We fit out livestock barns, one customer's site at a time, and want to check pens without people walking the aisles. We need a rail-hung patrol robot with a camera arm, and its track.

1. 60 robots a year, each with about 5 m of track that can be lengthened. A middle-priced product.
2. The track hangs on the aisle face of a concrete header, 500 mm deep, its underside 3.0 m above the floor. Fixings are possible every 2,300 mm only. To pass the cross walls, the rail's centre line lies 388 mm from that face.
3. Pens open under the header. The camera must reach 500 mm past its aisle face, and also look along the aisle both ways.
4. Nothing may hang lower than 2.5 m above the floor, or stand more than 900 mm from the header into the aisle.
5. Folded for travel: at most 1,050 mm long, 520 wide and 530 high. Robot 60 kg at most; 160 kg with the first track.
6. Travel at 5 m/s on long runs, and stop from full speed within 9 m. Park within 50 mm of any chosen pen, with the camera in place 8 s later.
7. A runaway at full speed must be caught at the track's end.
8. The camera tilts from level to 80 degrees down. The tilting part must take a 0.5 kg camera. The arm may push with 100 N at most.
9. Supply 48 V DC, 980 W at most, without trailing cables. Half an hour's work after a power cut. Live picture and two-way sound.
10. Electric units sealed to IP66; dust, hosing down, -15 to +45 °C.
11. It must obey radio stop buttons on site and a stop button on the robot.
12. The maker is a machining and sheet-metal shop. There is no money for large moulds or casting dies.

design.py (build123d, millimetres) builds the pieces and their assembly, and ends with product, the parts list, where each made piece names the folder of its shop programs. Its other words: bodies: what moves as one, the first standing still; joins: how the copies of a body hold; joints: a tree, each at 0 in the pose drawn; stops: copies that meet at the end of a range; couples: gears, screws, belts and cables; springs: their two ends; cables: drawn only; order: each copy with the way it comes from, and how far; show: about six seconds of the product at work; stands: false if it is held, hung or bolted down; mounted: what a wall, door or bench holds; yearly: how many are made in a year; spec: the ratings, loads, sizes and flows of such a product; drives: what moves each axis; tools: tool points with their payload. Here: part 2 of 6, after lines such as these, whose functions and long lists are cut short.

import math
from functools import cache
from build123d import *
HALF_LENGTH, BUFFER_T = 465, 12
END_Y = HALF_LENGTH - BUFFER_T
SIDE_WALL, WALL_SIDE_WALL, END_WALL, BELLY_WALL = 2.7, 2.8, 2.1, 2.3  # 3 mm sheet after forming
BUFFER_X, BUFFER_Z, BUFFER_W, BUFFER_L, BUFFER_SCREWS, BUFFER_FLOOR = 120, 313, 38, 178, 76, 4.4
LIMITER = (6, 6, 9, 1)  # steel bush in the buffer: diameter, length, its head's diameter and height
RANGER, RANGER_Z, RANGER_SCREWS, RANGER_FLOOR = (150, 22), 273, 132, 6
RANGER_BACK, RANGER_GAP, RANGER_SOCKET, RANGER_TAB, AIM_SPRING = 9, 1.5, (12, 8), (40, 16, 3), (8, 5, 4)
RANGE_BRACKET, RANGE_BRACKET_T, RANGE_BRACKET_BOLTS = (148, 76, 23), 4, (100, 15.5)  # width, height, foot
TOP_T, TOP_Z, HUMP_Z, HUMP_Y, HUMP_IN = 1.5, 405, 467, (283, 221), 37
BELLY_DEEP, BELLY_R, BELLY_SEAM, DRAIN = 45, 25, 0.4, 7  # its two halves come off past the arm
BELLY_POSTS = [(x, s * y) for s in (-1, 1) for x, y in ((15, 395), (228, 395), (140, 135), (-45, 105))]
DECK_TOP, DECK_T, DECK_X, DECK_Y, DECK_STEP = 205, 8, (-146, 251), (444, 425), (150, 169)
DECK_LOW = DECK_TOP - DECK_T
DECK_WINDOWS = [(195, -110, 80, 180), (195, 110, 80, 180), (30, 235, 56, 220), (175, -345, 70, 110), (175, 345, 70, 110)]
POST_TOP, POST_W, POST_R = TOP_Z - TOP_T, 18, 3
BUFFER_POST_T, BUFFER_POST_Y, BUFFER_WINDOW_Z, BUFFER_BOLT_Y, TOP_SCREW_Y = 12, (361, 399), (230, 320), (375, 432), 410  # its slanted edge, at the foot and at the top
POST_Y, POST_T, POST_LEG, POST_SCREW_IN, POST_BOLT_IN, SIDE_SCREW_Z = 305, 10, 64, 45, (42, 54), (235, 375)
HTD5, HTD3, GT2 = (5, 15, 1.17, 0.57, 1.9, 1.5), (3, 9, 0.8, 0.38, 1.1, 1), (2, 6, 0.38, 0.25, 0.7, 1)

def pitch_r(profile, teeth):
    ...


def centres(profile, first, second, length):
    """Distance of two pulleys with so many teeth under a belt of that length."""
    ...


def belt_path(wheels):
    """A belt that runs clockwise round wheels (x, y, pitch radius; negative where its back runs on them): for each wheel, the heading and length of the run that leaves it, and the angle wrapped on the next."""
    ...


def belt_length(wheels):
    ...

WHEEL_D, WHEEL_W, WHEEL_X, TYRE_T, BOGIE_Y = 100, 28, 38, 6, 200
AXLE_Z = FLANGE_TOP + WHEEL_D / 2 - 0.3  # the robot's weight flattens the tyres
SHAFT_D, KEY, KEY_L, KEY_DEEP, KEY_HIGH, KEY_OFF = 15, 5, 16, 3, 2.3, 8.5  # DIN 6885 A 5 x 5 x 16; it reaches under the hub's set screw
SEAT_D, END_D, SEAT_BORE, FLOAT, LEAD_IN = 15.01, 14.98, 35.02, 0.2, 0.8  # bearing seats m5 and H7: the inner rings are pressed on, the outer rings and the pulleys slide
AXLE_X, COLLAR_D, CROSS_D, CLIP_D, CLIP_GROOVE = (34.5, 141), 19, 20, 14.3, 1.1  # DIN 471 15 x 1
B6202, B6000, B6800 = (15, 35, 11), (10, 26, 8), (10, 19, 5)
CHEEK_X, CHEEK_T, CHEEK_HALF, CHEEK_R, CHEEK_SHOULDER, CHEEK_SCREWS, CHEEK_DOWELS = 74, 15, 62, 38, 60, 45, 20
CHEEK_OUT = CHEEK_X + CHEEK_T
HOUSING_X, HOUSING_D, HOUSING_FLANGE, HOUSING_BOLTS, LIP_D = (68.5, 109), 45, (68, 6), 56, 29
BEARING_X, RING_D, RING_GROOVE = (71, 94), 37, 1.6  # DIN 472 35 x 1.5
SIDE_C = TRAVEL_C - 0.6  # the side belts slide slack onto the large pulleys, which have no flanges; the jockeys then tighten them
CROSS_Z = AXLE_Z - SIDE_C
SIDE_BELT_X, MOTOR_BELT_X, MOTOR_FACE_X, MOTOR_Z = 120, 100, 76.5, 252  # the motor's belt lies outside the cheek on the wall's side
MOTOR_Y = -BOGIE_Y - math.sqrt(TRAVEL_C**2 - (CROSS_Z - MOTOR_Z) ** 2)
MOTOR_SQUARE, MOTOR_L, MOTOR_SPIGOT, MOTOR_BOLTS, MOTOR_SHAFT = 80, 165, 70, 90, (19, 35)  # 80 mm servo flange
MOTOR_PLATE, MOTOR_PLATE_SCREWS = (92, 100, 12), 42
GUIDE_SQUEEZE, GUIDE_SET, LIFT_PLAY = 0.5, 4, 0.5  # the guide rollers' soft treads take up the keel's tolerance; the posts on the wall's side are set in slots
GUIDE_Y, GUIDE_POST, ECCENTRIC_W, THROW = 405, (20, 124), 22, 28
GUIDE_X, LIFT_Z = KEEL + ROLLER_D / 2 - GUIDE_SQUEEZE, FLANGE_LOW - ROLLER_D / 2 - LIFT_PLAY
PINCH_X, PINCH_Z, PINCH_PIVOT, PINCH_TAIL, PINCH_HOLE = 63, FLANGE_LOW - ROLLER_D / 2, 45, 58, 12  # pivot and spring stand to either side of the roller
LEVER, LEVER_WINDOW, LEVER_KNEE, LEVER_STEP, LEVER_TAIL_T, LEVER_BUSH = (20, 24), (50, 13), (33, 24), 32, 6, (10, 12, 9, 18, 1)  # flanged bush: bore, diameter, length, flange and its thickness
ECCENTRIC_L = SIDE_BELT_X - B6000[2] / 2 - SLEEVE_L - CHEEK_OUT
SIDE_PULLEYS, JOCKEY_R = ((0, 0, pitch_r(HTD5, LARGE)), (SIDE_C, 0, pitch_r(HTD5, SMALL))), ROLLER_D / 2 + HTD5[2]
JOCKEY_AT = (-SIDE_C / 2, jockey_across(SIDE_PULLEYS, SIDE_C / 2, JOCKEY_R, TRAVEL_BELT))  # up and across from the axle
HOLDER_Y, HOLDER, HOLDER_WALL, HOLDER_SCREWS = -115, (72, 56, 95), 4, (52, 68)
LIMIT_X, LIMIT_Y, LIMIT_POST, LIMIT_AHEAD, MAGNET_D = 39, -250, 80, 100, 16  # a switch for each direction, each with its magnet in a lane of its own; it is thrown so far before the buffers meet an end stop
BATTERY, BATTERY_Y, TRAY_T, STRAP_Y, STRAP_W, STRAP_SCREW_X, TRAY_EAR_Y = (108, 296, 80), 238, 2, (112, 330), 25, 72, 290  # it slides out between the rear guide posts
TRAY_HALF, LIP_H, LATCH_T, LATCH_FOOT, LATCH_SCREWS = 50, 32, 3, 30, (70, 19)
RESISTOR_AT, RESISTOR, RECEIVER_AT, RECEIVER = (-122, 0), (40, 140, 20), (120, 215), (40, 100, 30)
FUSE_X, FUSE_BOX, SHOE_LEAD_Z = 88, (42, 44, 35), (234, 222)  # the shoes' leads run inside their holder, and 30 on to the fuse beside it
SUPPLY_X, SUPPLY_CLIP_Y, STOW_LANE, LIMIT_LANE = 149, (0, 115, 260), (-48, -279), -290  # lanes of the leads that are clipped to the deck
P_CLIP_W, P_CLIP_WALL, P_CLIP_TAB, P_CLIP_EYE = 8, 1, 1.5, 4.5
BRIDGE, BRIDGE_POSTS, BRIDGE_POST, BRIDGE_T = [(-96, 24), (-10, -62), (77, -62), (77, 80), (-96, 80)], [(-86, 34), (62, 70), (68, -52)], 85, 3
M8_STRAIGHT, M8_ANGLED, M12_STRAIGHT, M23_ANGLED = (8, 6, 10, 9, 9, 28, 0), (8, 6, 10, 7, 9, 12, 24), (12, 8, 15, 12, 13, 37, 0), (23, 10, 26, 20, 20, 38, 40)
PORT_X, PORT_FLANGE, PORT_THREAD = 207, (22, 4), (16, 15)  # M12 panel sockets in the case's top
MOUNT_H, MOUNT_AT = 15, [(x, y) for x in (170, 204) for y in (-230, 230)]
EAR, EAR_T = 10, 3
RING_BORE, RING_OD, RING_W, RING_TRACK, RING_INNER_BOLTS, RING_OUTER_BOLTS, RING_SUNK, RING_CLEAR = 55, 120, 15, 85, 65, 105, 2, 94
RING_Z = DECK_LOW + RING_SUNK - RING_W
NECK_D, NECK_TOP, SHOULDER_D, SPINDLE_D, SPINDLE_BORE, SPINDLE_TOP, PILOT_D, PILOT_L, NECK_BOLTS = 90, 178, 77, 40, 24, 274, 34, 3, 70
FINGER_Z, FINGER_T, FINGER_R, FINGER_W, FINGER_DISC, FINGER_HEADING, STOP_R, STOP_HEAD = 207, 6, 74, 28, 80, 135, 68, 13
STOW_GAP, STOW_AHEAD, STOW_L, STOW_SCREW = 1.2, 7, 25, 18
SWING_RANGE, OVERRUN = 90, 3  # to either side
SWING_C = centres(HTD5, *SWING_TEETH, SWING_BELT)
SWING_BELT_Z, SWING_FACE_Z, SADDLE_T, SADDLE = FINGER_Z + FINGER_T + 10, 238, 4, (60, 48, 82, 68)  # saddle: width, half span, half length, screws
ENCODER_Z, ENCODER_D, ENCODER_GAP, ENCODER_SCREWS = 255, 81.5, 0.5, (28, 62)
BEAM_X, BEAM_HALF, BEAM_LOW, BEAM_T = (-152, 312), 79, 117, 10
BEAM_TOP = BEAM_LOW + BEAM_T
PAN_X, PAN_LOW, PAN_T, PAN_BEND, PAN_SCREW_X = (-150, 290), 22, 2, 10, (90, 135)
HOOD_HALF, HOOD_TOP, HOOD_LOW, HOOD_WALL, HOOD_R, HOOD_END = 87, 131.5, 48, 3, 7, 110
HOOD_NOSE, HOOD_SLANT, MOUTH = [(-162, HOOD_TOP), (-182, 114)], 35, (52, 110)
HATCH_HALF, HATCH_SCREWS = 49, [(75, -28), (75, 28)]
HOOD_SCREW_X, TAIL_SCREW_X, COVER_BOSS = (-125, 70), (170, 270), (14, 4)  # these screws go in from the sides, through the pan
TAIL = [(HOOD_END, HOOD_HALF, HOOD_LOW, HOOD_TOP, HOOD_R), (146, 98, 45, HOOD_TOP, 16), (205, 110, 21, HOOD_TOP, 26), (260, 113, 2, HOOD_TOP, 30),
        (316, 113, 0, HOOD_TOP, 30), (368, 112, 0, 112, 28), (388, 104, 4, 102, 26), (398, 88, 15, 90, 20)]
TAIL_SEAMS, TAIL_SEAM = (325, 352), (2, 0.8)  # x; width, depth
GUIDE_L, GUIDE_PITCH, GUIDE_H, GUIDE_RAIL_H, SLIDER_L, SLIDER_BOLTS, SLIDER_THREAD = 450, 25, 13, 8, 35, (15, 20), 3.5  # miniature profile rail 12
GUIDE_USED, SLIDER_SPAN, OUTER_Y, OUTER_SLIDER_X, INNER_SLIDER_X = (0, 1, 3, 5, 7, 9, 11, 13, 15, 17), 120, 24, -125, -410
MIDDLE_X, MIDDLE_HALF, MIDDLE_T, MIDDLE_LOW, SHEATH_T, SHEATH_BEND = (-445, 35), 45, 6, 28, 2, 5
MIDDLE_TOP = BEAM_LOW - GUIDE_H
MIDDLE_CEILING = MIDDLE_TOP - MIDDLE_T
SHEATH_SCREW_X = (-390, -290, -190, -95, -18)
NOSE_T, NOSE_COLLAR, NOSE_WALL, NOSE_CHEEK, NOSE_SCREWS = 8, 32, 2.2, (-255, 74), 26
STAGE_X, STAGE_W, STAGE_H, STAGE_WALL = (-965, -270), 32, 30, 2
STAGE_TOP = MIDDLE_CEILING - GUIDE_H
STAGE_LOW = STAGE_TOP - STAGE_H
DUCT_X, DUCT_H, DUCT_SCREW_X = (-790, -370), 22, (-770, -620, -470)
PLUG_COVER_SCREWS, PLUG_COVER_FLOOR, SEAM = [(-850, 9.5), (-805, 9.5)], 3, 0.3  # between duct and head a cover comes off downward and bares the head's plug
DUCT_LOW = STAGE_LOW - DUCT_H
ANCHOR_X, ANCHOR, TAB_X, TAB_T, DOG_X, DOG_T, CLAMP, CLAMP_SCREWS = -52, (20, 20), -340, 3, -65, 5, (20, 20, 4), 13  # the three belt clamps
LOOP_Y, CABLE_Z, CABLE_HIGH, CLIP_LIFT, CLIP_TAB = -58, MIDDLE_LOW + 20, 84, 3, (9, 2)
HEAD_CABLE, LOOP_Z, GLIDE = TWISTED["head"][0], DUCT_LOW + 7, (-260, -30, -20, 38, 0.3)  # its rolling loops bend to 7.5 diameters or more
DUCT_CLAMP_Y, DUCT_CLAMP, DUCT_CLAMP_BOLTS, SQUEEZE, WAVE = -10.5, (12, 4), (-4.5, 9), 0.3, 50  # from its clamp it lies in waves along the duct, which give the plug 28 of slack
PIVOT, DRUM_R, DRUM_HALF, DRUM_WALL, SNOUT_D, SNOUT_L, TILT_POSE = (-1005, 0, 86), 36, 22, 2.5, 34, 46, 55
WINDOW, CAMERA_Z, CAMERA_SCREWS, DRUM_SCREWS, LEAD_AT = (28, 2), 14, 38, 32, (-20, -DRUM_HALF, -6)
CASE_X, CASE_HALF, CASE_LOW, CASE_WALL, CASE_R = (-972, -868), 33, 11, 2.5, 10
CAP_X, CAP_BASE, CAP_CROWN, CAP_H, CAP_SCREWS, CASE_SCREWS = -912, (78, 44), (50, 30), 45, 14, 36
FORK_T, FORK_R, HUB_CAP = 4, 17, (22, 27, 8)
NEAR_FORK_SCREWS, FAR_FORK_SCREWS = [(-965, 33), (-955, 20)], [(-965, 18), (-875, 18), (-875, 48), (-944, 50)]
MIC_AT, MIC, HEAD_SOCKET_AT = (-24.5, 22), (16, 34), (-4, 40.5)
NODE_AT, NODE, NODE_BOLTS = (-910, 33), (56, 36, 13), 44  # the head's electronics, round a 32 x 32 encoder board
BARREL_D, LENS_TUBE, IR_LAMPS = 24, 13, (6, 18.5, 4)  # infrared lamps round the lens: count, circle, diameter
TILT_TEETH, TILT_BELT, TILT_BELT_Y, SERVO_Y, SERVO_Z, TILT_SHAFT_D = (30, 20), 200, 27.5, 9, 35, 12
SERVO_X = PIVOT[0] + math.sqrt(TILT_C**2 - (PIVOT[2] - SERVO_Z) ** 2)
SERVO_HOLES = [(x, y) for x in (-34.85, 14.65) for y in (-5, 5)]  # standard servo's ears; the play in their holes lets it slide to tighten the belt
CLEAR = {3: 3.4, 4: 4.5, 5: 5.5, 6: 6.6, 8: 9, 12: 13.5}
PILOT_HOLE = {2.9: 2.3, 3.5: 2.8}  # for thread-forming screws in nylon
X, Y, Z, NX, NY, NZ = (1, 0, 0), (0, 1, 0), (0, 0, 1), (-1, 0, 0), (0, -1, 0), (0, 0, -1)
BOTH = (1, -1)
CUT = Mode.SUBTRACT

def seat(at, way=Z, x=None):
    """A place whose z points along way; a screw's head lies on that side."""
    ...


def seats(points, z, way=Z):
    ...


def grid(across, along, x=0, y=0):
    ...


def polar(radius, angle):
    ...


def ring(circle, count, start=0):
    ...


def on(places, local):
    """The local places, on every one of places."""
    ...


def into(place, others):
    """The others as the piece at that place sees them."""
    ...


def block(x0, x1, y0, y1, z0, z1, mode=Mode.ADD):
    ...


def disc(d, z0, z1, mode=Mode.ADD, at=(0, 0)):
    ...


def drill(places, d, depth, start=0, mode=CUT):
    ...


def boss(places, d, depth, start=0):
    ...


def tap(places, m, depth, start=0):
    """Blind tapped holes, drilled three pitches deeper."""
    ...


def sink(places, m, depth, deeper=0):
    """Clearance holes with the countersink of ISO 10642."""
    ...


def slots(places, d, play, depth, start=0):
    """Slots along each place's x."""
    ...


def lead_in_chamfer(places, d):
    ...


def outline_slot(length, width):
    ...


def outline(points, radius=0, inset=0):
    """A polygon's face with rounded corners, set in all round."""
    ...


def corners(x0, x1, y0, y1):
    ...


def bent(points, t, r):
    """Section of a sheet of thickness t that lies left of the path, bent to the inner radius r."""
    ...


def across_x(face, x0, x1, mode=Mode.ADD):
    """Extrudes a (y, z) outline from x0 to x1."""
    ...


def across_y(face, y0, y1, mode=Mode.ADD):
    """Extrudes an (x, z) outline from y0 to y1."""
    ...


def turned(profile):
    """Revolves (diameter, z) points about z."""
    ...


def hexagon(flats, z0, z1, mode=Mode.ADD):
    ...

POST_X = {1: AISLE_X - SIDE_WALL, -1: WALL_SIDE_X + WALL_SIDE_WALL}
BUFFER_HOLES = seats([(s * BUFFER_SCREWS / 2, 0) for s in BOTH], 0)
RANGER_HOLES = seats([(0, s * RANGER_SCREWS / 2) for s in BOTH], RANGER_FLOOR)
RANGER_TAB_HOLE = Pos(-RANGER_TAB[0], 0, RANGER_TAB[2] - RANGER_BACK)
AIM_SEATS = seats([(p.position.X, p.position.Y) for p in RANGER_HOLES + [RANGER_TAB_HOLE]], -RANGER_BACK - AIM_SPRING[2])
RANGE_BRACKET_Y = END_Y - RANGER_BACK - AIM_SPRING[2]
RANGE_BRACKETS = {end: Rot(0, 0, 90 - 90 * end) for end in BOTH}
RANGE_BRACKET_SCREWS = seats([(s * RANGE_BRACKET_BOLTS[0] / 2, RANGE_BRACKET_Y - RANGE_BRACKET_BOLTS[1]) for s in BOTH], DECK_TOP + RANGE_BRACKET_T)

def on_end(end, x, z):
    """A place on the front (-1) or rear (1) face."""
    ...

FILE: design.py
@cache
def make_range_sensor():
    (reach, wide, thick), socket_end = RANGER_TAB, -RANGER_BACK - RANGER_SOCKET[1]
    with BuildPart() as sensor:
        with BuildSketch(Plane.XY.offset(-RANGER_BACK)):
            RectangleRounded(RANGER[1], RANGER[0], 3)
        extrude(amount=RANGER_BACK + BUFFER_T - 1)
        extrude(outline_slot(reach + wide, wide).moved(Pos(-reach / 2, 0, -RANGER_BACK)), amount=thick)  # its third fixing lies behind the cover
        block(-9, 1, -52, 52, BUFFER_T - 3, BUFFER_T, CUT)  # its window lies here
        disc(RANGER_SOCKET[0], socket_end, -RANGER_BACK)  # M8 socket
        disc(8, socket_end, socket_end + 7, CUT)
        drill(RANGER_HOLES + [RANGER_TAB_HOLE], CLEAR[4], RANGER_FLOOR + RANGER_BACK)
        drill(RANGER_HOLES, 8, BUFFER_T, -BUFFER_T)
    return sensor.part


@cache
def make_range_bracket():
    """A rear one."""
    (wide, high, foot), face = RANGE_BRACKET, RANGE_BRACKET_Y
    with BuildPart() as bracket:
        across_x(bent([(face - foot, DECK_TOP), (face, DECK_TOP), (face, DECK_TOP + high)], RANGE_BRACKET_T, RANGE_BRACKET_T), -wide / 2, wide / 2)
        slots([seat((0, face, DECK_TOP + high), Y)], RANGER_SOCKET[0] + 6, 2 * (DECK_TOP + high - RANGER_Z), RANGE_BRACKET_T)  # the sensor's plug lies in this notch
        drill(on([on_end(1, 0, RANGER_Z)], AIM_SEATS), 4, RANGE_BRACKET_T)
        drill(RANGE_BRACKET_SCREWS, CLEAR[5], RANGE_BRACKET_T)
    return bracket.part


@cache
def make_range_window():
    with BuildPart() as window:
        block(-9, 1, -52, 52, BUFFER_T - 3, BUFFER_T - 1)
    return window.part


@cache
def make_lamp():
    with BuildPart() as lamp:
        disc(22, 0, 7)
        fillet(lamp.edges().group_by(Axis.Z)[-1], 5)
        disc(16, -22, 0)
        disc(8, -22, -15, CUT)  # M8 socket
    return lamp.part


@cache
def make_aerial():
    with BuildPart() as aerial:
        disc(48, 0, 22)
        fillet(aerial.edges().group_by(Axis.Z)[-1], 8)
        disc(12, -14, 0)
    return aerial.part


# ================================================================ skin of the arm and head
SLANT = math.tan(math.radians(HOOD_SLANT))
PAN_HALF, SHEATH_HALF = BEAM_HALF + PAN_T, MIDDLE_HALF + SHEATH_T
PAN_SCREWS, HOOD_SCREWS, TAIL_SCREWS = ([seat((x, s * PAN_HALF, BEAM_LOW + BEAM_T / 2), (0, s, 0)) for s in BOTH for x in xs] for xs in (PAN_SCREW_X, HOOD_SCREW_X, TAIL_SCREW_X))
SHEATH_SCREWS = [seat((x, s * SHEATH_HALF, MIDDLE_TOP - MIDDLE_T / 2), (0, s, 0)) for s in BOTH for x in SHEATH_SCREW_X]
NOSE_HOLES = [seat((MIDDLE_X[0] - 4, s * NOSE_SCREWS, MIDDLE_TOP - MIDDLE_T / 2), NX) for s in BOTH]
CAP_HOLES = seats([(CAP_X, s * CAP_SCREWS / 2) for s in BOTH], STAGE_TOP + 6)
CASE_HOLES = seats([(CAP_X + s * CASE_SCREWS / 2, 0) for s in BOTH], STAGE_LOW + STAGE_WALL)
DUCT_SCREWS = seats([(x, 0) for x in DUCT_SCREW_X], STAGE_LOW - STAGE_WALL, NZ)
PLUG_COVER_HOLES = seats(PLUG_COVER_SCREWS, STAGE_LOW - PLUG_COVER_FLOOR, NZ)
DUCT_CLAMP_SCREWS = seats([(DUCT_X[1] + 5, y) for y in DUCT_CLAMP_BOLTS], DUCT_LOW + 3, NZ)
INNER_SLIDERS = [seat((INNER_SLIDER_X + k * SLIDER_SPAN, 0, MIDDLE_CEILING), NZ) for k in (0, 1)]
OUTER_SLIDERS = [seat((OUTER_SLIDER_X + k * SLIDER_SPAN, OUTER_Y, BEAM_LOW), NZ) for k in (0, 1)]
INNER_SLIDER_SCREWS = on(INNER_SLIDERS, seats(grid(*SLIDER_BOLTS), GUIDE_H + STAGE_WALL))
OUTER_SLIDER_SCREWS = on(OUTER_SLIDERS, seats(grid(*SLIDER_BOLTS), GUIDE_H + MIDDLE_T))
# the head's cable is held at the ends of its two rolling loops: under the beam, and outside and inside the sheath; two more clips hold its run along the sheath's wall
CLIPS = [seat((110, LOOP_Y, BEAM_LOW), NZ), seat((-35, -SHEATH_HALF, CABLE_Z), NY, X), *(seat((x, MIDDLE_HALF, z), NY, X) for x, z in ((-232, LOOP_Z), (-5, CABLE_Z), (-150, CABLE_HIGH)))]
CLIP_HOLES = on(CLIPS, [Pos(0, *CLIP_TAB)])
TAB_SCREWS = seats([(TAB_X + s * 8, 0) for s in BOTH], STAGE_LOW - TAB_T, NZ)
NEAR_FORK_HOLES = [seat((x, -CASE_HALF - FORK_T, z), NY) for x, z in NEAR_FORK_SCREWS]
FAR_FORK_HOLES = [seat((x, CASE_HALF + FORK_T, z), Y) for x, z in FAR_FORK_SCREWS]
NODE_SCREWS = [seat((NODE_AT[0] + s * NODE_BOLTS / 2, CASE_HALF + FORK_T, NODE_AT[1]), Y) for s in BOTH]
NODE_FACE = CASE_HALF - NODE[2]
SERVO = seat((SERVO_X, SERVO_Y, SERVO_Z), Y, NX)
SERVO_SCREWS = on([SERVO], seats(SERVO_HOLES, 2.5))
MIC_SEAT, HEAD_SOCKET = seat((CASE_X[1], *MIC_AT), X), seat((CASE_X[1], *HEAD_SOCKET_AT), X, Y)
DRUM = seat(PIVOT, (-math.cos(math.radians(TILT_POSE)), 0, -math.sin(math.radians(TILT_POSE))), (-math.sin(math.radians(TILT_POSE)), 0, math.cos(math.radians(TILT_POSE))))
DRUM_HOLES = seats([(0, s * DRUM_SCREWS / 2) for s in BOTH], -10, NZ)
CAMERA_HOLES = seats([(s * CAMERA_SCREWS / 2, 0) for s in BOTH], CAMERA_Z, NZ)


def hood_front(z, inset=0):
    """x of the hood's slanted front at that height."""
    return HOOD_NOSE[1][0] + (HOOD_NOSE[1][1] - z) * SLANT + inset / math.cos(math.radians(HOOD_SLANT))


def side_bosses(places, form):
    """Bosses reach from a cover's wall in to the pan; the screws' heads lie sunk in them."""
    for p in places:
        extrude(outline_slot(2 * COVER_BOSS[0], COVER_BOSS[0]).moved(p * Pos(COVER_BOSS[0] / 2, 0)), amount=40)
    add(form, mode=Mode.INTERSECT)
    drill(places, CLEAR[4], 40, -40)
    drill(places, 8.5, 40 - COVER_BOSS[1], -40)


def hood_form(inset):
    low = PAN_LOW + PAN_T + 2 - 10 * inset
    with BuildPart() as body:
        across_y(outline([(hood_front(low), low), (HOOD_END + 10 * inset, low), (HOOD_END + 10 * inset, HOOD_TOP), *HOOD_NOSE], inset=inset), inset - HOOD_HALF, HOOD_HALF - inset)
        fillet([e for e in body.edges() if abs(e.center().Y) > HOOD_HALF - inset - 0.1 and low + 5 < e.center().Z and e.center().X < HOOD_END - 5], HOOD_R - inset)
    return body.part


@cache
def make_hood():
    with BuildPart() as hood:
        add(hood_form(0))
        add(hood_form(HOOD_WALL), mode=CUT)
        for s in BOTH:  # below its edge only the front wall goes on, inside the pan
            block(-200, HOOD_END, s * (BEAM_HALF - PAN_BEND / 2), s * HOOD_HALF, 0, HOOD_LOW, CUT)
        block(-200, -100, -MOUTH[0], MOUTH[0], 0, MOUTH[1], CUT)
        side_bosses(HOOD_SCREWS, hood_form(0))
        disc(NECK_D + 2, BEAM_TOP, HOOD_TOP, CUT)
        block(0, HOOD_END, -NECK_D / 2 - 1, NECK_D / 2 + 1, BEAM_TOP, HOOD_TOP, CUT)  # it slides on past the spindle
    return hood.part


@cache
def make_hatch():
    with BuildPart() as hatch:
        with BuildSketch(Plane.XY.offset(BEAM_TOP)):
            add(outline(corners(12, HOOD_END + 8, -HATCH_HALF, HATCH_HALF), 2))
            Circle(NECK_D / 2 + 0.5, mode=CUT)
        extrude(amount=TOP_T)
        drill(seats(HATCH_SCREWS, BEAM_TOP + TOP_T), CLEAR[4], TOP_T)
    return hatch.part


def tail_form(inset):
    rows = [(x - inset * (k == len(TAIL) - 1), half - inset, low + inset, top - inset, r - inset) for k, (x, half, low, top, r) in enumerate(TAIL)]
    faces = [Plane.YZ.offset(x) * outline(corners(-half, half, low, top), r) for x, half, low, top, r in rows]
    with BuildPart() as body:
        loft(faces, ruled=True)
    return body.part


@cache
def make_tail():
    wide, deep = TAIL_SEAM
    with BuildPart() as seams:
        for x in TAIL_SEAMS:
            block(x - wide / 2, x + wide / 2, -2 * HOOD_HALF, 2 * HOOD_HALF, -1, HOOD_TOP + 1)
        add(tail_form(deep), mode=CUT)
    with BuildPart() as tail:
        add(tail_form(0))
        add(tail_form(HOOD_WALL), mode=CUT)
        across_x(outline(corners(-PAN_HALF - 0.6, PAN_HALF + 0.6, PAN_LOW - 0.6, 80), PAN_BEND + PAN_T), HOOD_END - 1, PAN_X[1], CUT)  # the pan runs in here
        side_bosses(TAIL_SCREWS, tail_form(0))
        add(seams.part, mode=CUT)
        disc(DRAIN, -1, 3 * HOOD_WALL, CUT, (TAIL[4][0] - DRAIN, 0))
    return tail.part


@cache
def make_arm_pan():
    """The white underside of the arm housing; it stiffens the beam."""
    with BuildPart() as sheet:
        across_x(bent([(-PAN_HALF, BEAM_TOP), (-PAN_HALF, PAN_LOW), (PAN_HALF, PAN_LOW), (PAN_HALF, BEAM_TOP)], PAN_T, PAN_BEND), *PAN_X)
        knee = PAN_LOW + PAN_T + PAN_BEND + 4
        front = hood_front(knee, 2 * HOOD_WALL)
        across_y(outline([(PAN_X[0], 0), (front, 0), (front, knee), (PAN_X[0], knee + (front - PAN_X[0]) / SLANT)]), -HOOD_HALF, HOOD_HALF, CUT)
        drill(PAN_SCREWS + HOOD_SCREWS + TAIL_SCREWS, CLEAR[4], PAN_T)
    return sheet.part


@cache
def make_sheath():
    """The middle stage's white cover; with the stage's plate it is a closed box."""
    with BuildPart() as sheet:
        across_x(bent([(-SHEATH_HALF, MIDDLE_TOP), (-SHEATH_HALF, MIDDLE_LOW), (SHEATH_HALF, MIDDLE_LOW), (SHEATH_HALF, MIDDLE_TOP)], SHEATH_T, SHEATH_BEND), *MIDDLE_X)
        drill(SHEATH_SCREWS, CLEAR[3], SHEATH_T)
        drill(CLIP_HOLES[1:], CLEAR[3], SHEATH_T, CLIP_TAB[1])
        slots([seat((-5, -SHEATH_HALF, CABLE_Z), NY, X)], 12, 24, SHEATH_T)  # the head's cable comes in here
    return sheet.part


@cache
def make_nose():
    inner, front = SHEATH_HALF + 0.3, MIDDLE_X[0]
    outer, low, top = inner + NOSE_WALL, MIDDLE_LOW - 0.3 - NOSE_WALL, MIDDLE_TOP + 0.3 + NOSE_WALL
    heel = MIDDLE_LOW + 2
    with BuildPart() as nose:
        across_x(outline(corners(-outer, outer, low, top), 4), front - NOSE_T, front + NOSE_COLLAR)
        chamfer(nose.faces().sort_by(Axis.X)[0].edges(), 1.5)
        across_y(outline([(front, heel), (NOSE_CHEEK[0] + (NOSE_CHEEK[1] - heel) * SLANT, heel), NOSE_CHEEK, (front, NOSE_CHEEK[1])]), -outer, outer)  # rubbing cheeks
        block(front, 0, -inner, inner, low + NOSE_WALL, top - NOSE_WALL, CUT)
        block(front - NOSE_T, front, -STAGE_W / 2 - 1.5, STAGE_W / 2 + 1.5, DUCT_LOW - 1.5, STAGE_TOP + 1.5, CUT)
        drill(NOSE_HOLES, CLEAR[3], NOSE_T)
        drill(NOSE_HOLES, 6.5, NOSE_T, -NOSE_T)
    return nose.part


def box_tube(xs, low, high):
    across_x(outline(corners(-STAGE_W / 2, STAGE_W / 2, low, high)), *xs)
    across_x(outline(corners(-STAGE_W / 2, STAGE_W / 2, low, high), inset=STAGE_WALL), *xs, CUT)


@cache
def make_stage_tube():
    with BuildPart() as tube:
        box_tube(STAGE_X, STAGE_LOW, STAGE_TOP)
        drill(INNER_SLIDER_SCREWS, CLEAR[3], STAGE_WALL)
        drill(INNER_SLIDER_SCREWS, 6.5, STAGE_WALL, STAGE_WALL - STAGE_H)  # the screws and their key pass here
        drill(CASE_HOLES, CLEAR[3], STAGE_WALL)
        drill(CASE_HOLES, 6.5, STAGE_WALL, STAGE_WALL - STAGE_H)
        for places, start in ((DUCT_SCREWS, STAGE_WALL), (TAB_SCREWS, TAB_T), (CAP_HOLES, 6), (PLUG_COVER_HOLES, PLUG_COVER_FLOOR), (DUCT_CLAMP_SCREWS, DUCT_H - 3)):
            drill(places, PILOT_HOLE[2.9], STAGE_WALL, start)
    return tube.part


@cache
def make_cable_duct():
    with BuildPart() as duct:
        box_tube(DUCT_X, DUCT_LOW, STAGE_LOW)
        drill(DUCT_SCREWS, CLEAR[3], STAGE_WALL)
        drill(DUCT_SCREWS, 6.5, STAGE_WALL, STAGE_WALL - DUCT_H)
    return duct.part


@cache
def make_plug_cover():
    """It has the duct's outside, and is open on top."""
    xs, inner = (CASE_X[1] + SEAM, DUCT_X[0] - SEAM), STAGE_W / 2 - STAGE_WALL
    with BuildPart() as cover:
        block(*xs, -STAGE_W / 2, STAGE_W / 2, DUCT_LOW, STAGE_LOW)
        block(*xs, -inner, inner, DUCT_LOW + STAGE_WALL, STAGE_LOW, CUT)
        boss(seats(PLUG_COVER_SCREWS, STAGE_LOW), 10, DUCT_H)
        drill(PLUG_COVER_HOLES, CLEAR[3], PLUG_COVER_FLOOR)
        drill(PLUG_COVER_HOLES, 6.5, DUCT_H, -DUCT_H)
    return cover.part


CASE_OUTLINE = corners(*CASE_X, CASE_LOW, STAGE_LOW)


@cache
def make_head_case():
    with BuildPart() as case:
        across_y(outline(CASE_OUTLINE, CASE_R), -CASE_HALF, CASE_HALF)
        across_y(outline(CASE_OUTLINE, CASE_R, CASE_WALL), CASE_WALL - CASE_HALF, CASE_HALF, CUT)
        for y0, y1 in ((CASE_WALL - CASE_HALF, -DRUM_HALF), (DRUM_HALF, CASE_HALF)):  # ways for the camera's lead and the belt
            block(CASE_X[0], CASE_X[0] + 22, y0, y1, SERVO_Z + 4, STAGE_LOW, CUT)
        block(CASE_X[0] + 1, SERVO_X - 10.6, SERVO_Y - 12, SERVO_Y, SERVO_Z - 10, SERVO_Z + 10)  # seats of the servo's ears
        block(SERVO_X + 30.8, SERVO_X + 39, SERVO_Y - 14, SERVO_Y, CASE_LOW + 1, SERVO_Z + 10)
        boss(NEAR_FORK_HOLES, 9, 12, FORK_T)
        boss(FAR_FORK_HOLES, 9, 12, FORK_T)
        block(CAP_X - CASE_SCREWS / 2 - 8, CAP_X + CASE_SCREWS / 2 + 8, 1 - CASE_HALF, NODE_FACE - 1, STAGE_LOW - 9, STAGE_LOW)  # the head hangs from this pad
        for places, start in ((NEAR_FORK_HOLES, FORK_T), (FAR_FORK_HOLES, FORK_T), (SERVO_SCREWS, 2.5)):
            drill(places, PILOT_HOLE[2.9], 11, start)
        drill(CASE_HOLES, 4, 9, STAGE_WALL)  # for heat-set inserts
        drill([MIC_SEAT, HEAD_SOCKET], 8.2, CASE_WALL + 1)
        disc(4, CASE_LOW, CASE_LOW + CASE_WALL, CUT, (SERVO_X + 10, 20))  # drain
    return case.part


@cache
def make_head_cap():
    def dome(inset):
        with BuildPart() as body:
            loft([Plane.XY.offset(z) * outline(corners(-l / 2, l / 2, -w / 2, w / 2), 12, inset) for (l, w), z in ((CAP_BASE, 0), (CAP_CROWN, CAP_H - inset))])
            fillet(body.edges().group_by(Axis.Z)[-1], 8 - inset)
        return body.part

    holes = into(Pos(CAP_X, 0, STAGE_TOP), CAP_HOLES)
    with BuildPart() as cap:
        add(dome(0))
        add(dome(2), mode=CUT)
        boss(holes, 10, CAP_H, 6 - CAP_H)
        add(dome(0), mode=Mode.INTERSECT)
        drill(holes, CLEAR[3], 6)
        drill(holes, 6.5, CAP_H, -CAP_H)
    return cap.part


def fork_bar():
    with BuildSketch() as bar:
        with Locations(PIVOT[::2]):
            Circle(FORK_R)
        with Locations(NEAR_FORK_SCREWS[1]):
            Circle(8)
        with BuildLine():
            a, b = Vector(PIVOT[::2]), Vector(NEAR_FORK_SCREWS[1])
            side = [(b - a).normalized().rotate(Axis.Z, s * math.degrees(math.acos((FORK_R - 8) / (b - a).length))) for s in BOTH]
            Polyline(a + side[0] * FORK_R, b + side[0] * 8, b + side[1] * 8, a + side[1] * FORK_R, close=True)
        make_face()
    return bar.face()


@cache
def make_near_fork():
    with BuildPart() as fork:
        across_y(fork_bar(), -CASE_HALF - FORK_T, -CASE_HALF)
        drill([seat((PIVOT[0], -CASE_HALF, PIVOT[2]), Y)], HUB_CAP[0], FORK_T)
        drill(NEAR_FORK_HOLES, CLEAR[3], FORK_T)
    return fork.part


@cache
def make_far_fork():
    """It also shuts the case, and cools the head node: its 9900 mm2 of black aluminium give off that unit's 2 W at 17 K over the air."""
    with BuildPart() as fork:
        across_y(fork_bar(), CASE_HALF, CASE_HALF + FORK_T)
        across_y(outline(CASE_OUTLINE, CASE_R), CASE_HALF, CASE_HALF + FORK_T)
        drill([seat((PIVOT[0], CASE_HALF, PIVOT[2]), NY)], HUB_CAP[0], FORK_T)
        drill(FAR_FORK_HOLES, CLEAR[3], FORK_T)
        drill(NODE_SCREWS, CLEAR[3], FORK_T)
    return fork.part


HUB_CAP_OUTSIDE = [(HUB_CAP[0] - 0.8, 0), (HUB_CAP[0] - 0.04, 0.4), (HUB_CAP[0] - 0.04, FORK_T), (HUB_CAP[1], FORK_T), (HUB_CAP[1], HUB_CAP[2] - 1), (HUB_CAP[1] - 2, HUB_CAP[2])]
HUB_CAP_INSIDE = [(B6800[1] + 0.6, 0), (B6800[1] + 0.02, 0.3), (B6800[1] + 0.02, B6800[2] + 0.5), (16, B6800[2] + 0.5), (16, B6800[2] + 1.3)]


@cache
def make_hub_cap():
    with BuildPart() as cap:
        turned(HUB_CAP_OUTSIDE + [(0, HUB_CAP[2]), (0, HUB_CAP_INSIDE[-1][1])] + HUB_CAP_INSIDE[::-1])
    return cap.part


def drum_form(inset):
    with BuildPart() as body:
        Cylinder(DRUM_R - inset, 2 * (DRUM_HALF - inset), rotation=(90, 0, 0))
        fillet(body.edges().filter_by(GeomType.CIRCLE), 4 - inset)
    return body.part


def drum_half(s):
    """The half with z of that sign; z is the line of sight. Saddles at its ends grip the tilt shaft."""
    add(drum_form(0))
    add(drum_form(DRUM_WALL), mode=CUT)
    for k in BOTH:
        block(-10, 10, k * (DRUM_SCREWS / 2 - 3.5), k * (DRUM_HALF - 1), -DRUM_R + 4 if s < 0 else 0, 18)
    split(bisect_by=Plane.XY, keep=Keep.TOP if s > 0 else Keep.BOTTOM)
    Cylinder(TILT_SHAFT_D / 2, 2 * DRUM_HALF, rotation=(90, 0, 0), mode=CUT)


@cache
def make_drum_front():
    with BuildPart() as drum:
        drum_half(1)
        disc(SNOUT_D, DRUM_R - 7, SNOUT_L)
        fillet(drum.edges().group_by(Axis.Z)[-1], 1)
        disc(BARREL_D + 0.6, DRUM_R - 8, SNOUT_L, CUT)
        disc(WINDOW[0] + 1, SNOUT_L - WINDOW[1] - 1, SNOUT_L, CUT)
        boss(CAMERA_HOLES, 7, 12.8, 1.6)
        drill(CAMERA_HOLES, PILOT_HOLE[2.9], 10, 1.6)
        drill(DRUM_HOLES, PILOT_HOLE[3.5], 28)
    return drum.part


@cache
def make_drum_back():
    with BuildPart() as drum:
        drum_half(-1)
        drill(DRUM_HOLES, 3.8, 10)
        drill(DRUM_HOLES, 7.4, DRUM_R, -DRUM_R)
        drill([seat(LEAD_AT, NY)], 6, DRUM_WALL + 1)  # the grommet of the camera's lead
        drill([Rot(0, -105, 0) * Pos(0, 0, DRUM_R)], 3, DRUM_WALL + 1)  # drain
    return drum.part


@cache
def make_microphone():
    with BuildPart() as microphone:
        disc(MIC[0], 0, MIC[1])
        fillet(microphone.edges().group_by(Axis.Z)[-1], 6)
        disc(8, -9, 0)
    return microphone.part


# ================================================================ standard parts
HEX_KEY = {3: 2.5, 4: 3, 5: 4, 6: 5, 8: 6}


def shank(m, length):
    turned([(0, 0), (m, 0), (m, 0.12 * m - length), (0.76 * m, -length), (0, -length)])


@cache
def cap_screw(m, length):  # ISO 4762
    head = {3: 5.5, 4: 7, 5: 8.5, 6: 10, 8: 13}[m]
    with BuildPart() as screw:
        turned([(0, 0), (head, 0), (head, 0.9 * m), (head - 0.16 * m, m), (0, m)])
        shank(m, length)
        hexagon(HEX_KEY[m], 0.45 * m, m, CUT)
    return screw.part


@cache
def button_screw(m, length):  # ISO 7380
    with BuildPart() as screw:
        turned([(0, 0), (1.9 * m, 0), (1.9 * m, 0.08 * m), (1.55 * m, 0.32 * m), (0.85 * m, 0.55 * m), (0, 0.55 * m)])
        shank(m, length)
        hexagon({3: 2, 4: 2.5, 5: 3}[m], 0.2 * m, m, CUT)
    return screw.part


@cache
def sunk_screw(m, length):  # ISO 10642
    with BuildPart() as screw:
        turned([(0, 0), (2.24 * m, 0), (m, -0.62 * m), (0, -0.62 * m)])
        shank(m, length)
        hexagon({3: 2, 4: 2.5, 5: 3, 6: 4, 8: 5}[m], -0.44 * m, 0, CUT)
    return screw.part


@cache
def set_screw(m, length):  # ISO 4026
    with BuildPart() as screw:
        shank(m, length)
        hexagon(m / 2, -0.4 * length, 0, CUT)
    return screw.part


@cache
def tapping_screw(d, length):
    with BuildPart() as screw:
        turned([(0, -length), (0.2 * d, -length), (d, 0.8 * d - length), (d, 0), (1.9 * d, 0), (1.9 * d, 0.48 * d), (1.24 * d, 0.83 * d), (0, 0.83 * d)])
        for a, b in ((0.5, 0.1), (0.1, 0.5)):
            block(-a * d, a * d, -b * d, b * d, 0.4 * d, d, CUT)
    return screw.part


@cache
def hex_bolt(m, length):  # ISO 4017
    flats, high = {8: (13, 5.3), 12: (18, 7.5)}[m]
    with BuildPart() as bolt:
        hexagon(flats, 0, high)
        shank(m, length)
    return bolt.part


@cache
def lock_nut_m12():  # ISO 10511
    with BuildPart() as nut:
        hexagon(18, 0, 10.8)
        disc(16.9, 10.8, 14.4)
        disc(12, 0, 14.4, CUT)
    return nut.part


@cache
def plug(size):
    """A moulded cable plug; its threaded ring bears on z = 0. The lead leaves along z, or along x if it is angled."""
    m, thread, ring_d, ring_l, d, length, arm = size
    with BuildPart() as body:
        shank(m, thread)
        disc(ring_d, 0, ring_l)
        disc(d, ring_l, length + d / 2 * bool(arm))
        if arm:
            boss([seat((arm, 0, length), X)], d - 1, arm)
    return body.part


def plug_end(place, size):
    """Where the lead leaves a plug."""
    return point(place, (size[6], 0, size[5]))


@cache
def panel_socket():  # M12, front mount
    (flange, high), (d, length) = PORT_FLANGE, PORT_THREAD
    with BuildPart() as body:
        hexagon(flange - 3, 0, high)
        shank(d, length)
        disc(M12_STRAIGHT[0], high - 9, high, CUT)
    return body.part


@cache
def make_head_socket():
    with BuildPart() as body:
        turned([(0, -9), (8, -9), (8, 0), (10.4, 0), (10.4, 8), (8, 8), (8, 1), (0, 1)])
    return body.part


@cache
def shoulder_screw():  # ISO 7379 10 x 12, M8
    with BuildPart() as screw:
        turned([(0, 7), (15, 7), (16, 6.5), (16, 0), (9.98, 0), (9.98, -12), (0, -12)])
        shank(8, 25)
        hexagon(5, 3, 7, CUT)
    return screw.part


@cache
def dowel(d, length):  # ISO 2338
    with BuildPart() as pin:
        disc(d, 0, length)
        chamfer(pin.edges().filter_by(GeomType.CIRCLE), d / 10)
    return pin.part


@cache
def thin_nut(d, flats, high):
    with BuildPart() as nut:
        hexagon(flats, 0, high)
        disc(d, 0, high, CUT)
    return nut.part


@cache
def slot_nut():
    with BuildPart() as nut:
        block(-9.5, 9.5, -11, 11, -8, 0)
        disc(8, -8, 0, CUT)
    return nut.part


@cache
def sleeve(outside, inside, length):
    with BuildPart() as tube:
        disc(outside, 0, length)
        disc(inside, 0, length, CUT)
    return tube.part


@cache
def limiter():
    d, length, head, high = LIMITER
    with BuildPart() as bush:
        turned([(4.3, 0), (d, 0), (d, length), (head, length), (head, length + high), (4.3, length + high)])
    return bush.part


@cache
def grommet():
    with BuildPart() as eye:
        turned([(3, 1.5), (9, 1.5), (9, 0), (6, 0), (6, -DRUM_WALL), (9, -DRUM_WALL), (9, -DRUM_WALL - 1.5), (3, -DRUM_WALL - 1.5)])
    return eye.part


@cache
def insert(m, d, length):  # heat-set
    with BuildPart() as bush:
        disc(d, -length, 0)
        disc(m, -length, 0, CUT)
    return bush.part


@cache
def standoff(m, length):
    """Hexagon standoff: its stud points down from z = 0, and its top is tapped."""
    with BuildPart() as post:
        hexagon({3: 5.5, 4: 7}[m], 0, length)
        shank(m, 2 * m)
        disc(m, length - min(3 * m, length - 1), length, CUT)
    return post.part


@cache
def circlip(inside, outside, thick):
    with BuildPart() as clip:
        disc(outside, 0, thick)
        disc(inside, 0, thick, CUT)
        block(0, outside, -0.08 * outside, 0.08 * outside, 0, thick, CUT)
    return clip.part


@cache
def parallel_key(width, length, high=None):
    """It stands on z = 0 and lies along x."""
    with BuildPart() as key:
        extrude(outline_slot(length, width), amount=high or width)
    return key.part


def race(size):
    return size[0] + 0.32 * (size[1] - size[0])


@cache
def inner_ring(size):
    return sleeve(race(size), size[0], size[2])


@cache
def outer_ring(size):
    _, d, w = size
    low, rim = race(size) + 0.1, 0.86 * d
    with BuildPart() as outer:  # its seals lie a little below its faces
        turned([(low, 0.3), (rim, 0.3), (rim, 0), (d - 0.6, 0), (d, 0.3), (d, w - 0.3), (d - 0.6, w), (rim, w), (rim, w - 0.3), (low, w - 0.3)])
    return outer.part


def pulley_width(profile):
    return profile[1] + 2 * profile[5] + (1 if profile is GT2 else 2)

@cache
def pulley(profile, teeth, bore, hub_d=0, hub_l=0, key=None, screw=0, flat=0, flanged=True):
    """Timing pulley; the belt's middle is z = 0 and the hub lies above. Keyway, flat and set screw point along x."""
    pitch, _, _, land, depth, flange = profile
    tip, half = pitch_r(profile, teeth) - land, pulley_width(profile) / 2
    step = 360 / teeth
    with BuildPart() as wheel:
        points = [polar(r, (k + f) * step) for k in range(teeth) for r, f in ((tip, -0.35), (tip - 1.12 * depth, -0.2), (tip - 1.12 * depth, 0.2), (tip, 0.35))]
        extrude(outline(points), amount=half - flange * flanged, both=True)
        if flanged:
            disc(2 * tip + pitch + 1, -half, flange - half)
            disc(2 * tip + pitch + 1, half - flange, half)
        if hub_l:
            disc(hub_d, half, half + hub_l)
        disc(bore, -half, half + hub_l, CUT)
        if key:
            block(0, bore / 2 + key[1], -key[0] / 2, key[0] / 2, -half, half + hub_l, CUT)
        if flat:
            block(flat - bore / 2, bore / 2 + 0.5, -bore / 2, bore / 2, -half, half + hub_l - 1)
        if screw:
            drill([seat((hub_d / 2, 0, half + hub_l / 2), X)], screw, hub_d / 2)
    return wheel.part


@cache
def belt_round(profile, wheels):
    """Endless toothed belt; its middle is z = 0."""
    pitch, width, back, land, depth, _ = profile
    legs = list(zip(wheels, wheels[1:] + wheels[:1], belt_path(wheels)))

    def at(wheel, way, h, run=0):  # h outside the pitch line
        x, y, r = wheel
        return x - (r + h) * math.sin(way) + run * math.cos(way), y + (r + h) * math.cos(way) + run * math.sin(way)

    def along(s, h):
        for a, b, (way, run, wrap) in legs:
            if s < run:
                return at(a, way, h, s)
            if s < run + wrap * abs(b[2]):
                return at(b, way - (s - run) / b[2], h)
            s -= run + wrap * abs(b[2])

    teeth = [along((k + f) * pitch, -land - h) for k in range(round(belt_length(wheels) / pitch)) for f, h in ((0.18, 0), (0.36, depth), (0.64, depth), (0.82, 0))]
    with BuildPart() as loop:
        with BuildLine() as outside:
            for a, b, (way, _, wrap) in legs:
                Line(at(a, way, back), at(b, way, back))
                ThreePointArc(*(at(b, way - math.copysign(f * wrap, b[2]), back) for f in (0, 0.5, 1)))
        extrude(Face(outside.wire(), [Wire.make_polygon(teeth)]).moved(Pos(0, 0, -width / 2)), amount=width, dir=Z)
    return loop.part


def belt(profile, first, second, length):
    """It lies round pulleys at the origin and on +x."""
    return belt_round(profile, ((0, 0, pitch_r(profile, first)), (centres(profile, first, second, length), 0, pitch_r(profile, second))))


def side_belt():
    return belt_round(HTD5, (*SIDE_PULLEYS, (-JOCKEY_AT[0], -JOCKEY_AT[1], -JOCKEY_R)))


def p_clip_screw(size):
    d, count = size
    return Pos(0, count * d / 2 + P_CLIP_EYE, P_CLIP_TAB)


@cache
def p_clip(size):
    """It grips so many cables of that diameter, which run along x; its tab lies toward y."""
    (d, count), screw = size, p_clip_screw(size)
    with BuildPart() as clip:
        block(-P_CLIP_W / 2, P_CLIP_W / 2, 0, screw.position.Y + P_CLIP_W / 2, 0, P_CLIP_TAB)
        for wall, mode in ((P_CLIP_WALL, Mode.ADD), (0, CUT)):
            across_x(outline_slot(count * d + 2 * wall + 0.1, d + 2 * wall).moved(Pos(0, lift(d))), -P_CLIP_W / 2, P_CLIP_W / 2, mode)
        drill([screw], CLEAR[3], P_CLIP_TAB)
    return clip.part


def lift(d):
    """How far a P-clip holds a cable's middle off its seat."""
    return P_CLIP_WALL + d / 2


def clips(d, points, along, way=Z, count=1):
    """P-clips, each (size, place), on a face that looks that way."""
    return [((d, count), seat(p, way, along)) for p in points]


def clip_screws(row):
    return [place * p_clip_screw(size) for size, place in row]


# ================================================================ frame
def unit(s, y, z):
    """A cross axis of the running gear: its z points away from the rail on that side, its x up."""
    return seat((0, y, z), (s, 0, 0))


AXLES = [unit(s, y, AXLE_Z) for y in (-BOGIE_Y, BOGIE_Y) for s in BOTH]  # the first two are driven
CROSS = [unit(s, -BOGIE_Y, CROSS_Z) for s in BOTH]
MOTOR = unit(-1, MOTOR_Y, MOTOR_Z)
CHEEKS = on(AXLES, [Pos(0, 0, CHEEK_X)])
CHEEK_BASE = DECK_TOP - AXLE_Z
CHEEK_BOLTS = [seat((CHEEK_BASE - DECK_T, s * CHEEK_SCREWS, CHEEK_T / 2), NX) for s in BOTH]
CHEEK_PINS = [seat((CHEEK_BASE - DECK_T, s * CHEEK_DOWELS, CHEEK_T / 2), NX) for s in BOTH]
HOUSING_SCREWS = seats(ring(HOUSING_BOLTS, 4, 45), CHEEK_OUT + HOUSING_FLANGE[1])
LIFT_HOLE, PIVOT_HOLE = seat((LIFT_Z - AXLE_Z, 0, 0), NZ), seat((PINCH_Z - AXLE_Z, -PINCH_PIVOT, 0), NZ)
LEVERS = on(AXLES[:2], [seat((PINCH_Z - AXLE_Z, 0, PINCH_X), X, Y)])  # x runs to the tail, y toward the cheek, z up
PINCH_POSTS = [tuple((lever * Pos(PINCH_TAIL, 0)).position)[:2] for lever in LEVERS]
LEVER_LOW = PINCH_Z - LEVER[1] / 2
ECCENTRIC_HOLE = seat((JOCKEY_AT[0] - THROW, JOCKEY_AT[1], CHEEK_T + ECCENTRIC_L))
GUIDES = [(s * GUIDE_X, k * GUIDE_Y) for k in (-1, 1) for s in BOTH]
MOTOR_PLATE_BOLTS = seats([(-MOTOR_FACE_X - MOTOR_PLATE[2] / 2, MOTOR_Y + s * MOTOR_PLATE_SCREWS) for s in BOTH], DECK_LOW, NZ)
MOTOR_SCREWS = seats(ring(MOTOR_BOLTS, 4, 45), -8, NZ)
GUIDE_BOLTS = seats(GUIDES, DECK_LOW, NZ)  # every second one stands on the wall's side
BUFFER_POSTS = [Pos(s * BUFFER_X, 0) * Rot(0, 0, turn) for s in BOTH for turn in (0, 180)]
BUFFER_POST_BOLTS = seats([(0, y) for y in BUFFER_BOLT_Y], DECK_LOW, NZ)
POSTS = [Pos(POST_X[s], k * POST_Y) * Rot(0, 0, 90 - 90 * s) for s in BOTH for k in BOTH]
POST_BOLTS = seats([(-x, 0) for x in POST_BOLT_IN], DECK_LOW, NZ)
HOLDER_BOLTS = seats(grid(*HOLDER_SCREWS, 0, HOLDER_Y), DECK_TOP + HOLDER_WALL)
STRAP_BOLTS = seats([(s * STRAP_SCREW_X, 0) for s in BOTH], DECK_TOP + TRAY_T)
TRAY_BOLTS = on([Pos(0, TRAY_EAR_Y)], STRAP_BOLTS)
BATTERY_END = BATTERY_Y + BATTERY[1] / 2
LATCH_BOLTS = seats([(s * LATCH_SCREWS[0] / 2, BATTERY_END + LATCH_SCREWS[1]) for s in BOTH], DECK_TOP + LATCH_T)
RESISTOR_BOLTS, RECEIVER_BOLTS = (seats([(x, y + s * (size[1] + EAR) / 2) for s in BOTH], DECK_TOP + EAR_T) for (x, y), size in ((RESISTOR_AT, RESISTOR), (RECEIVER_AT, RECEIVER)))
READER_EARS = [(0, s * 19) for s in BOTH]
LIMIT_POSTS = [(s * LIMIT_X, LIMIT_Y + y) for s in BOTH for _, y in READER_EARS]
MOUNT_BOLTS = seats(MOUNT_AT, DECK_LOW, NZ)
RING_OUTER_SCREWS = seats(ring(RING_OUTER_BOLTS, 8, 22.5), RING_Z + 5.4, NZ)
RING_INNER_SCREWS = seats(ring(RING_INNER_BOLTS, 8), RING_Z + RING_W)
STOP_ASIDE = OVERRUN + math.degrees(math.asin((FINGER_W + STOP_HEAD) / 2 / STOP_R))
SWING_STOPS = seats([polar(STOP_R, FINGER_HEADING + s * (SWING_RANGE + STOP_ASIDE)) for s in BOTH], DECK_TOP)
STOW_SWITCH = Rot(0, 0, FINGER_HEADING + SWING_RANGE + STOW_AHEAD) * Pos(FINGER_R + STOW_GAP, 0, DECK_TOP)  # it faces the finger's tip
STOW_BOLT = Pos(STOW_SCREW, 0, 5)
ENCODER_POSTS = [(ENCODER_SCREWS[1], s * ENCODER_SCREWS[0] / 2) for s in BOTH]  # they stand inside the swing belt
SADDLE_BOLTS = seats(grid(SADDLE[0] / 2, 2 * SADDLE[3], SWING_C, 0), DECK_TOP + SADDLE_T)
FUSE = Pos(FUSE_X, HOLDER_Y, DECK_TOP) * Rot(0, 0, 90)
FUSE_BOLTS = on([FUSE], seats([(0, s * (FUSE_BOX[1] + EAR) / 2) for s in BOTH], EAR_T))
DECK_CLIPS = [clip for y, along in zip(SUPPLY_CLIP_Y, (NY, Y, NY)) for clip in clips(6, [(SUPPLY_X, y, DECK_TOP)], along, count=2)]  # their tabs miss the deck's windows
DECK_CLIPS += clips(3, [(STOW_LANE[0], y, DECK_TOP) for y in (-170, LIMIT_Y)], Y) + clips(3, [(x, STOW_LANE[1], DECK_TOP) for x in (10, 110)], X)
DECK_CLIPS += clips(4, [(0, LIMIT_LANE - 2, DECK_TOP)], NX) + clips(4, [(92, LIMIT_LANE, DECK_TOP)], NX, count=2)
DECK_OUTLINE = [(DECK_X[0], -DECK_Y[0]), (DECK_STEP[0], -DECK_Y[0]), (DECK_STEP[1], -DECK_Y[1]), (DECK_X[1], -DECK_Y[1])]


@cache
def make_deck():
    with BuildPart() as deck:
        with BuildSketch(Plane.XY.offset(DECK_LOW)):
            add(outline(DECK_OUTLINE + [(x, -y) for x, y in DECK_OUTLINE[::-1]], 8))
            for x, y, w, l in DECK_WINDOWS:
                with Locations((x, y)):
                    RectangleRounded(w, l, 12, mode=CUT)
            Circle(RING_CLEAR / 2, mode=CUT)
        extrude(amount=DECK_T)
        disc(RING_OD + 0.04, DECK_LOW, DECK_LOW + RING_SUNK, CUT)  # pilot of the swing bearing
        for places, d in ((on(CHEEKS, CHEEK_BOLTS) + GUIDE_BOLTS[::2], CLEAR[8]), (on(CHEEKS, CHEEK_PINS), 6.02), (on(POSTS, POST_BOLTS), CLEAR[5]),
                          (MOUNT_BOLTS, CLEAR[4]), (HOLDER_BOLTS + RESISTOR_BOLTS + RECEIVER_BOLTS + FUSE_BOLTS + seats(BELLY_POSTS + LIMIT_POSTS + BRIDGE_POSTS, 0), 4),
                          (seats(ENCODER_POSTS, 0) + [STOW_SWITCH * STOW_BOLT] + clip_screws(DECK_CLIPS), 3), (SWING_STOPS, 8),
                          (RING_OUTER_SCREWS + SADDLE_BOLTS + TRAY_BOLTS + LATCH_BOLTS + on([Pos(0, y) for y in STRAP_Y], STRAP_BOLTS) + on(RANGE_BRACKETS.values(), RANGE_BRACKET_SCREWS), 5)):
            drill(seats([(p.position.X, p.position.Y) for p in places], DECK_TOP), d, DECK_T)
        sink(on(BUFFER_POSTS, BUFFER_POST_BOLTS), 6, DECK_T)  # the belly slides out under them
        sink(seats(PINCH_POSTS, DECK_LOW, NZ), 8, DECK_T)
        lead_in_chamfer([seat((0, 0, DECK_LOW), NZ)], RING_OD + 0.04)
        lead_in_chamfer(seats([(p.position.X, p.position.Y) for p in on(CHEEKS, CHEEK_PINS)], DECK_TOP), 6.02)
        slots([p * Rot(0, 0, 90) for p in MOTOR_PLATE_BOLTS], 8, 8, DECK_T)  # the motor slides to tighten its belt
        slots(GUIDE_BOLTS[1::2], CLEAR[8], GUIDE_SET, DECK_T)
    return deck.part


@cache
def make_buffer_post():
    """A rear one. It takes a buffer's push down into the deck, and carries the end cover and the top cover; cables pass its window."""
    face, (foot, top) = END_Y - END_WALL, BUFFER_POST_Y
    inner = [(foot + POST_W + (top - foot) * (z - DECK_TOP) / (POST_TOP - DECK_TOP), z) for z in BUFFER_WINDOW_Z]
    with BuildPart() as post:
        across_x(outline([(foot, DECK_TOP), (face, DECK_TOP), (face, POST_TOP), (top, POST_TOP)], POST_R), -BUFFER_POST_T / 2, BUFFER_POST_T / 2)
        across_x(outline(inner + [(face - POST_W + 2, z) for z in BUFFER_WINDOW_Z[::-1]], 6), -BUFFER_POST_T / 2, BUFFER_POST_T / 2, CUT)
        tap(BUFFER_POST_BOLTS, 6, 14, DECK_T)
        tap(on([on_end(1, 0, BUFFER_Z)], BUFFER_HOLES), 4, 11, END_WALL)
        tap([seat((0, TOP_SCREW_Y, POST_TOP))], 4, 8)
    return post.part


@cache
def make_side_post():
    """The side shell bears on its back, at x = 0; the motor's belt runs through its bay."""
    low, high = DECK_TOP + POST_W, POST_TOP - POST_W
    with BuildPart() as post:
        across_y(outline([(-POST_LEG, DECK_TOP), (0, DECK_TOP), (0, POST_TOP), (-POST_LEG, POST_TOP), (-POST_LEG, high), (-POST_W, high), (-POST_W, low), (-POST_LEG, low)], POST_R), -POST_T / 2, POST_T / 2)
        tap(POST_BOLTS, 5, 10, DECK_T)
        tap([seat((0, 0, z), X) for z in SIDE_SCREW_Z], 5, 10)
        tap([seat((-POST_SCREW_IN, 0, POST_TOP))], 4, 8)
    return post.part


# ================================================================ running gear
@cache
def make_cheek():
    """The axle is its z axis; x is up, and z = 0 faces the rail."""
    lean = math.atan2(CHEEK_HALF, -CHEEK_SHOULDER) - math.acos(CHEEK_R / math.hypot(CHEEK_HALF, CHEEK_SHOULDER))
    touch = polar(CHEEK_R, math.degrees(lean))
    with BuildPart() as cheek:
        with BuildSketch():
            with BuildLine():
                Polyline(touch, (-CHEEK_SHOULDER, CHEEK_HALF), (CHEEK_BASE, CHEEK_HALF), (CHEEK_BASE, -CHEEK_HALF), (-CHEEK_SHOULDER, -CHEEK_HALF), (touch[0], -touch[1]))
                ThreePointArc((touch[0], -touch[1]), (CHEEK_R, 0), touch)
            make_face()
        extrude(amount=CHEEK_T)
        disc(HOUSING_D + 0.03, 0, CHEEK_T, CUT)
        disc(LIP_D, 0, CHEEK_T, CUT, (-SIDE_C, 0))
        disc(SEAT_BORE, CHEEK_T - B6202[2] - FLOAT, CHEEK_T, CUT, (-SIDE_C, 0))  # the cross shaft's bearing floats in this seat
        lead_in_chamfer([Pos(0, 0, CHEEK_T)], HOUSING_D + 0.03)
        lead_in_chamfer([Pos(-SIDE_C, 0, CHEEK_T)], SEAT_BORE)
        drill(seats(ring(HOUSING_BOLTS, 4, 45), CHEEK_T), 5, CHEEK_T)
        drill([LIFT_HOLE, PIVOT_HOLE], 8, CHEEK_T)  # an idle wheel has a fixed roller under it, a driven one a pinch lever
        drill([ECCENTRIC_HOLE], 8, CHEEK_T, ECCENTRIC_L)
        tap(CHEEK_BOLTS, 8, 20, DECK_T)
        drill(CHEEK_PINS, 5.98, 12, DECK_T)
    return cheek.part


# turned pieces: (diameter, z) along their outside and inside
HOUSING_OUTSIDE = [(HOUSING_D - 2, HOUSING_X[0]), (HOUSING_D, HOUSING_X[0] + 1), (HOUSING_D, CHEEK_OUT), (HOUSING_FLANGE[0], CHEEK_OUT), (HOUSING_FLANGE[0], CHEEK_OUT + HOUSING_FLANGE[1]),
                   (HOUSING_D, CHEEK_OUT + HOUSING_FLANGE[1]), (HOUSING_D, HOUSING_X[1] - 0.5), (HOUSING_D - 1, HOUSING_X[1])]
HOUSING_INSIDE = [(LIP_D, HOUSING_X[0]), (LIP_D, BEARING_X[0]), (SEAT_BORE, BEARING_X[0]), (SEAT_BORE, HOUSING_X[1] - 0.8), (B6202[1] + 1.6, HOUSING_X[1])]
CLIP_X = BEARING_X[1] + B6202[2]
AXLE_OUTSIDE = [(SHAFT_D - 1.6, AXLE_X[0]), (SHAFT_D, AXLE_X[0] + 0.8), (SHAFT_D, WHEEL_X + WHEEL_W), (COLLAR_D, WHEEL_X + WHEEL_W), (COLLAR_D, BEARING_X[0]), (SEAT_D, BEARING_X[0]),
                (SEAT_D, CLIP_X), (END_D, CLIP_X + CLIP_GROOVE), (END_D, AXLE_X[1] - 0.8), (SHAFT_D - 1.6, AXLE_X[1])]
AXLE_GROOVES, AXLE_KEYS = (WHEEL_X - CLIP_GROOVE, CLIP_X), (WHEEL_X + WHEEL_W / 2, SIDE_BELT_X + KEY_OFF)
CROSS_SHOULDER = CHEEK_OUT - B6202[2]
CROSS_OUTSIDE = [(CROSS_D, CROSS_SHOULDER), (SEAT_D, CROSS_SHOULDER), (SEAT_D, CHEEK_OUT), (END_D, CHEEK_OUT + CLIP_GROOVE), *AXLE_OUTSIDE[-2:]]
CROSS_OUTSIDE = [(d, -z) for d, z in CROSS_OUTSIDE[::-1]] + CROSS_OUTSIDE
CROSS_GROOVES, CROSS_KEYS = (-CHEEK_OUT - CLIP_GROOVE, CHEEK_OUT), (-AXLE_KEYS[1], -MOTOR_BELT_X, AXLE_KEYS[1])
HUB_D = WHEEL_D - 2 * TYRE_T
HUB_OUTSIDE = [(HUB_D, 0), (HUB_D, WHEEL_W)]  # knurled, to key the tyre
HUB_INSIDE = [(SHAFT_D + 1, 0), (SHAFT_D + 0.02, 0.5), (SHAFT_D + 0.02, WHEEL_W - 0.5), (SHAFT_D + 1, WHEEL_W)]
SPACER_L = BEARING_X[1] - BEARING_X[0] - B6202[2]
SPACER_OUTSIDE, SPACER_INSIDE = [(COLLAR_D + 1, 0), (COLLAR_D + 1, SPACER_L)], [(SHAFT_D + 0.5, 0), (SHAFT_D + 0.5, SPACER_L)]  # between the inner rings
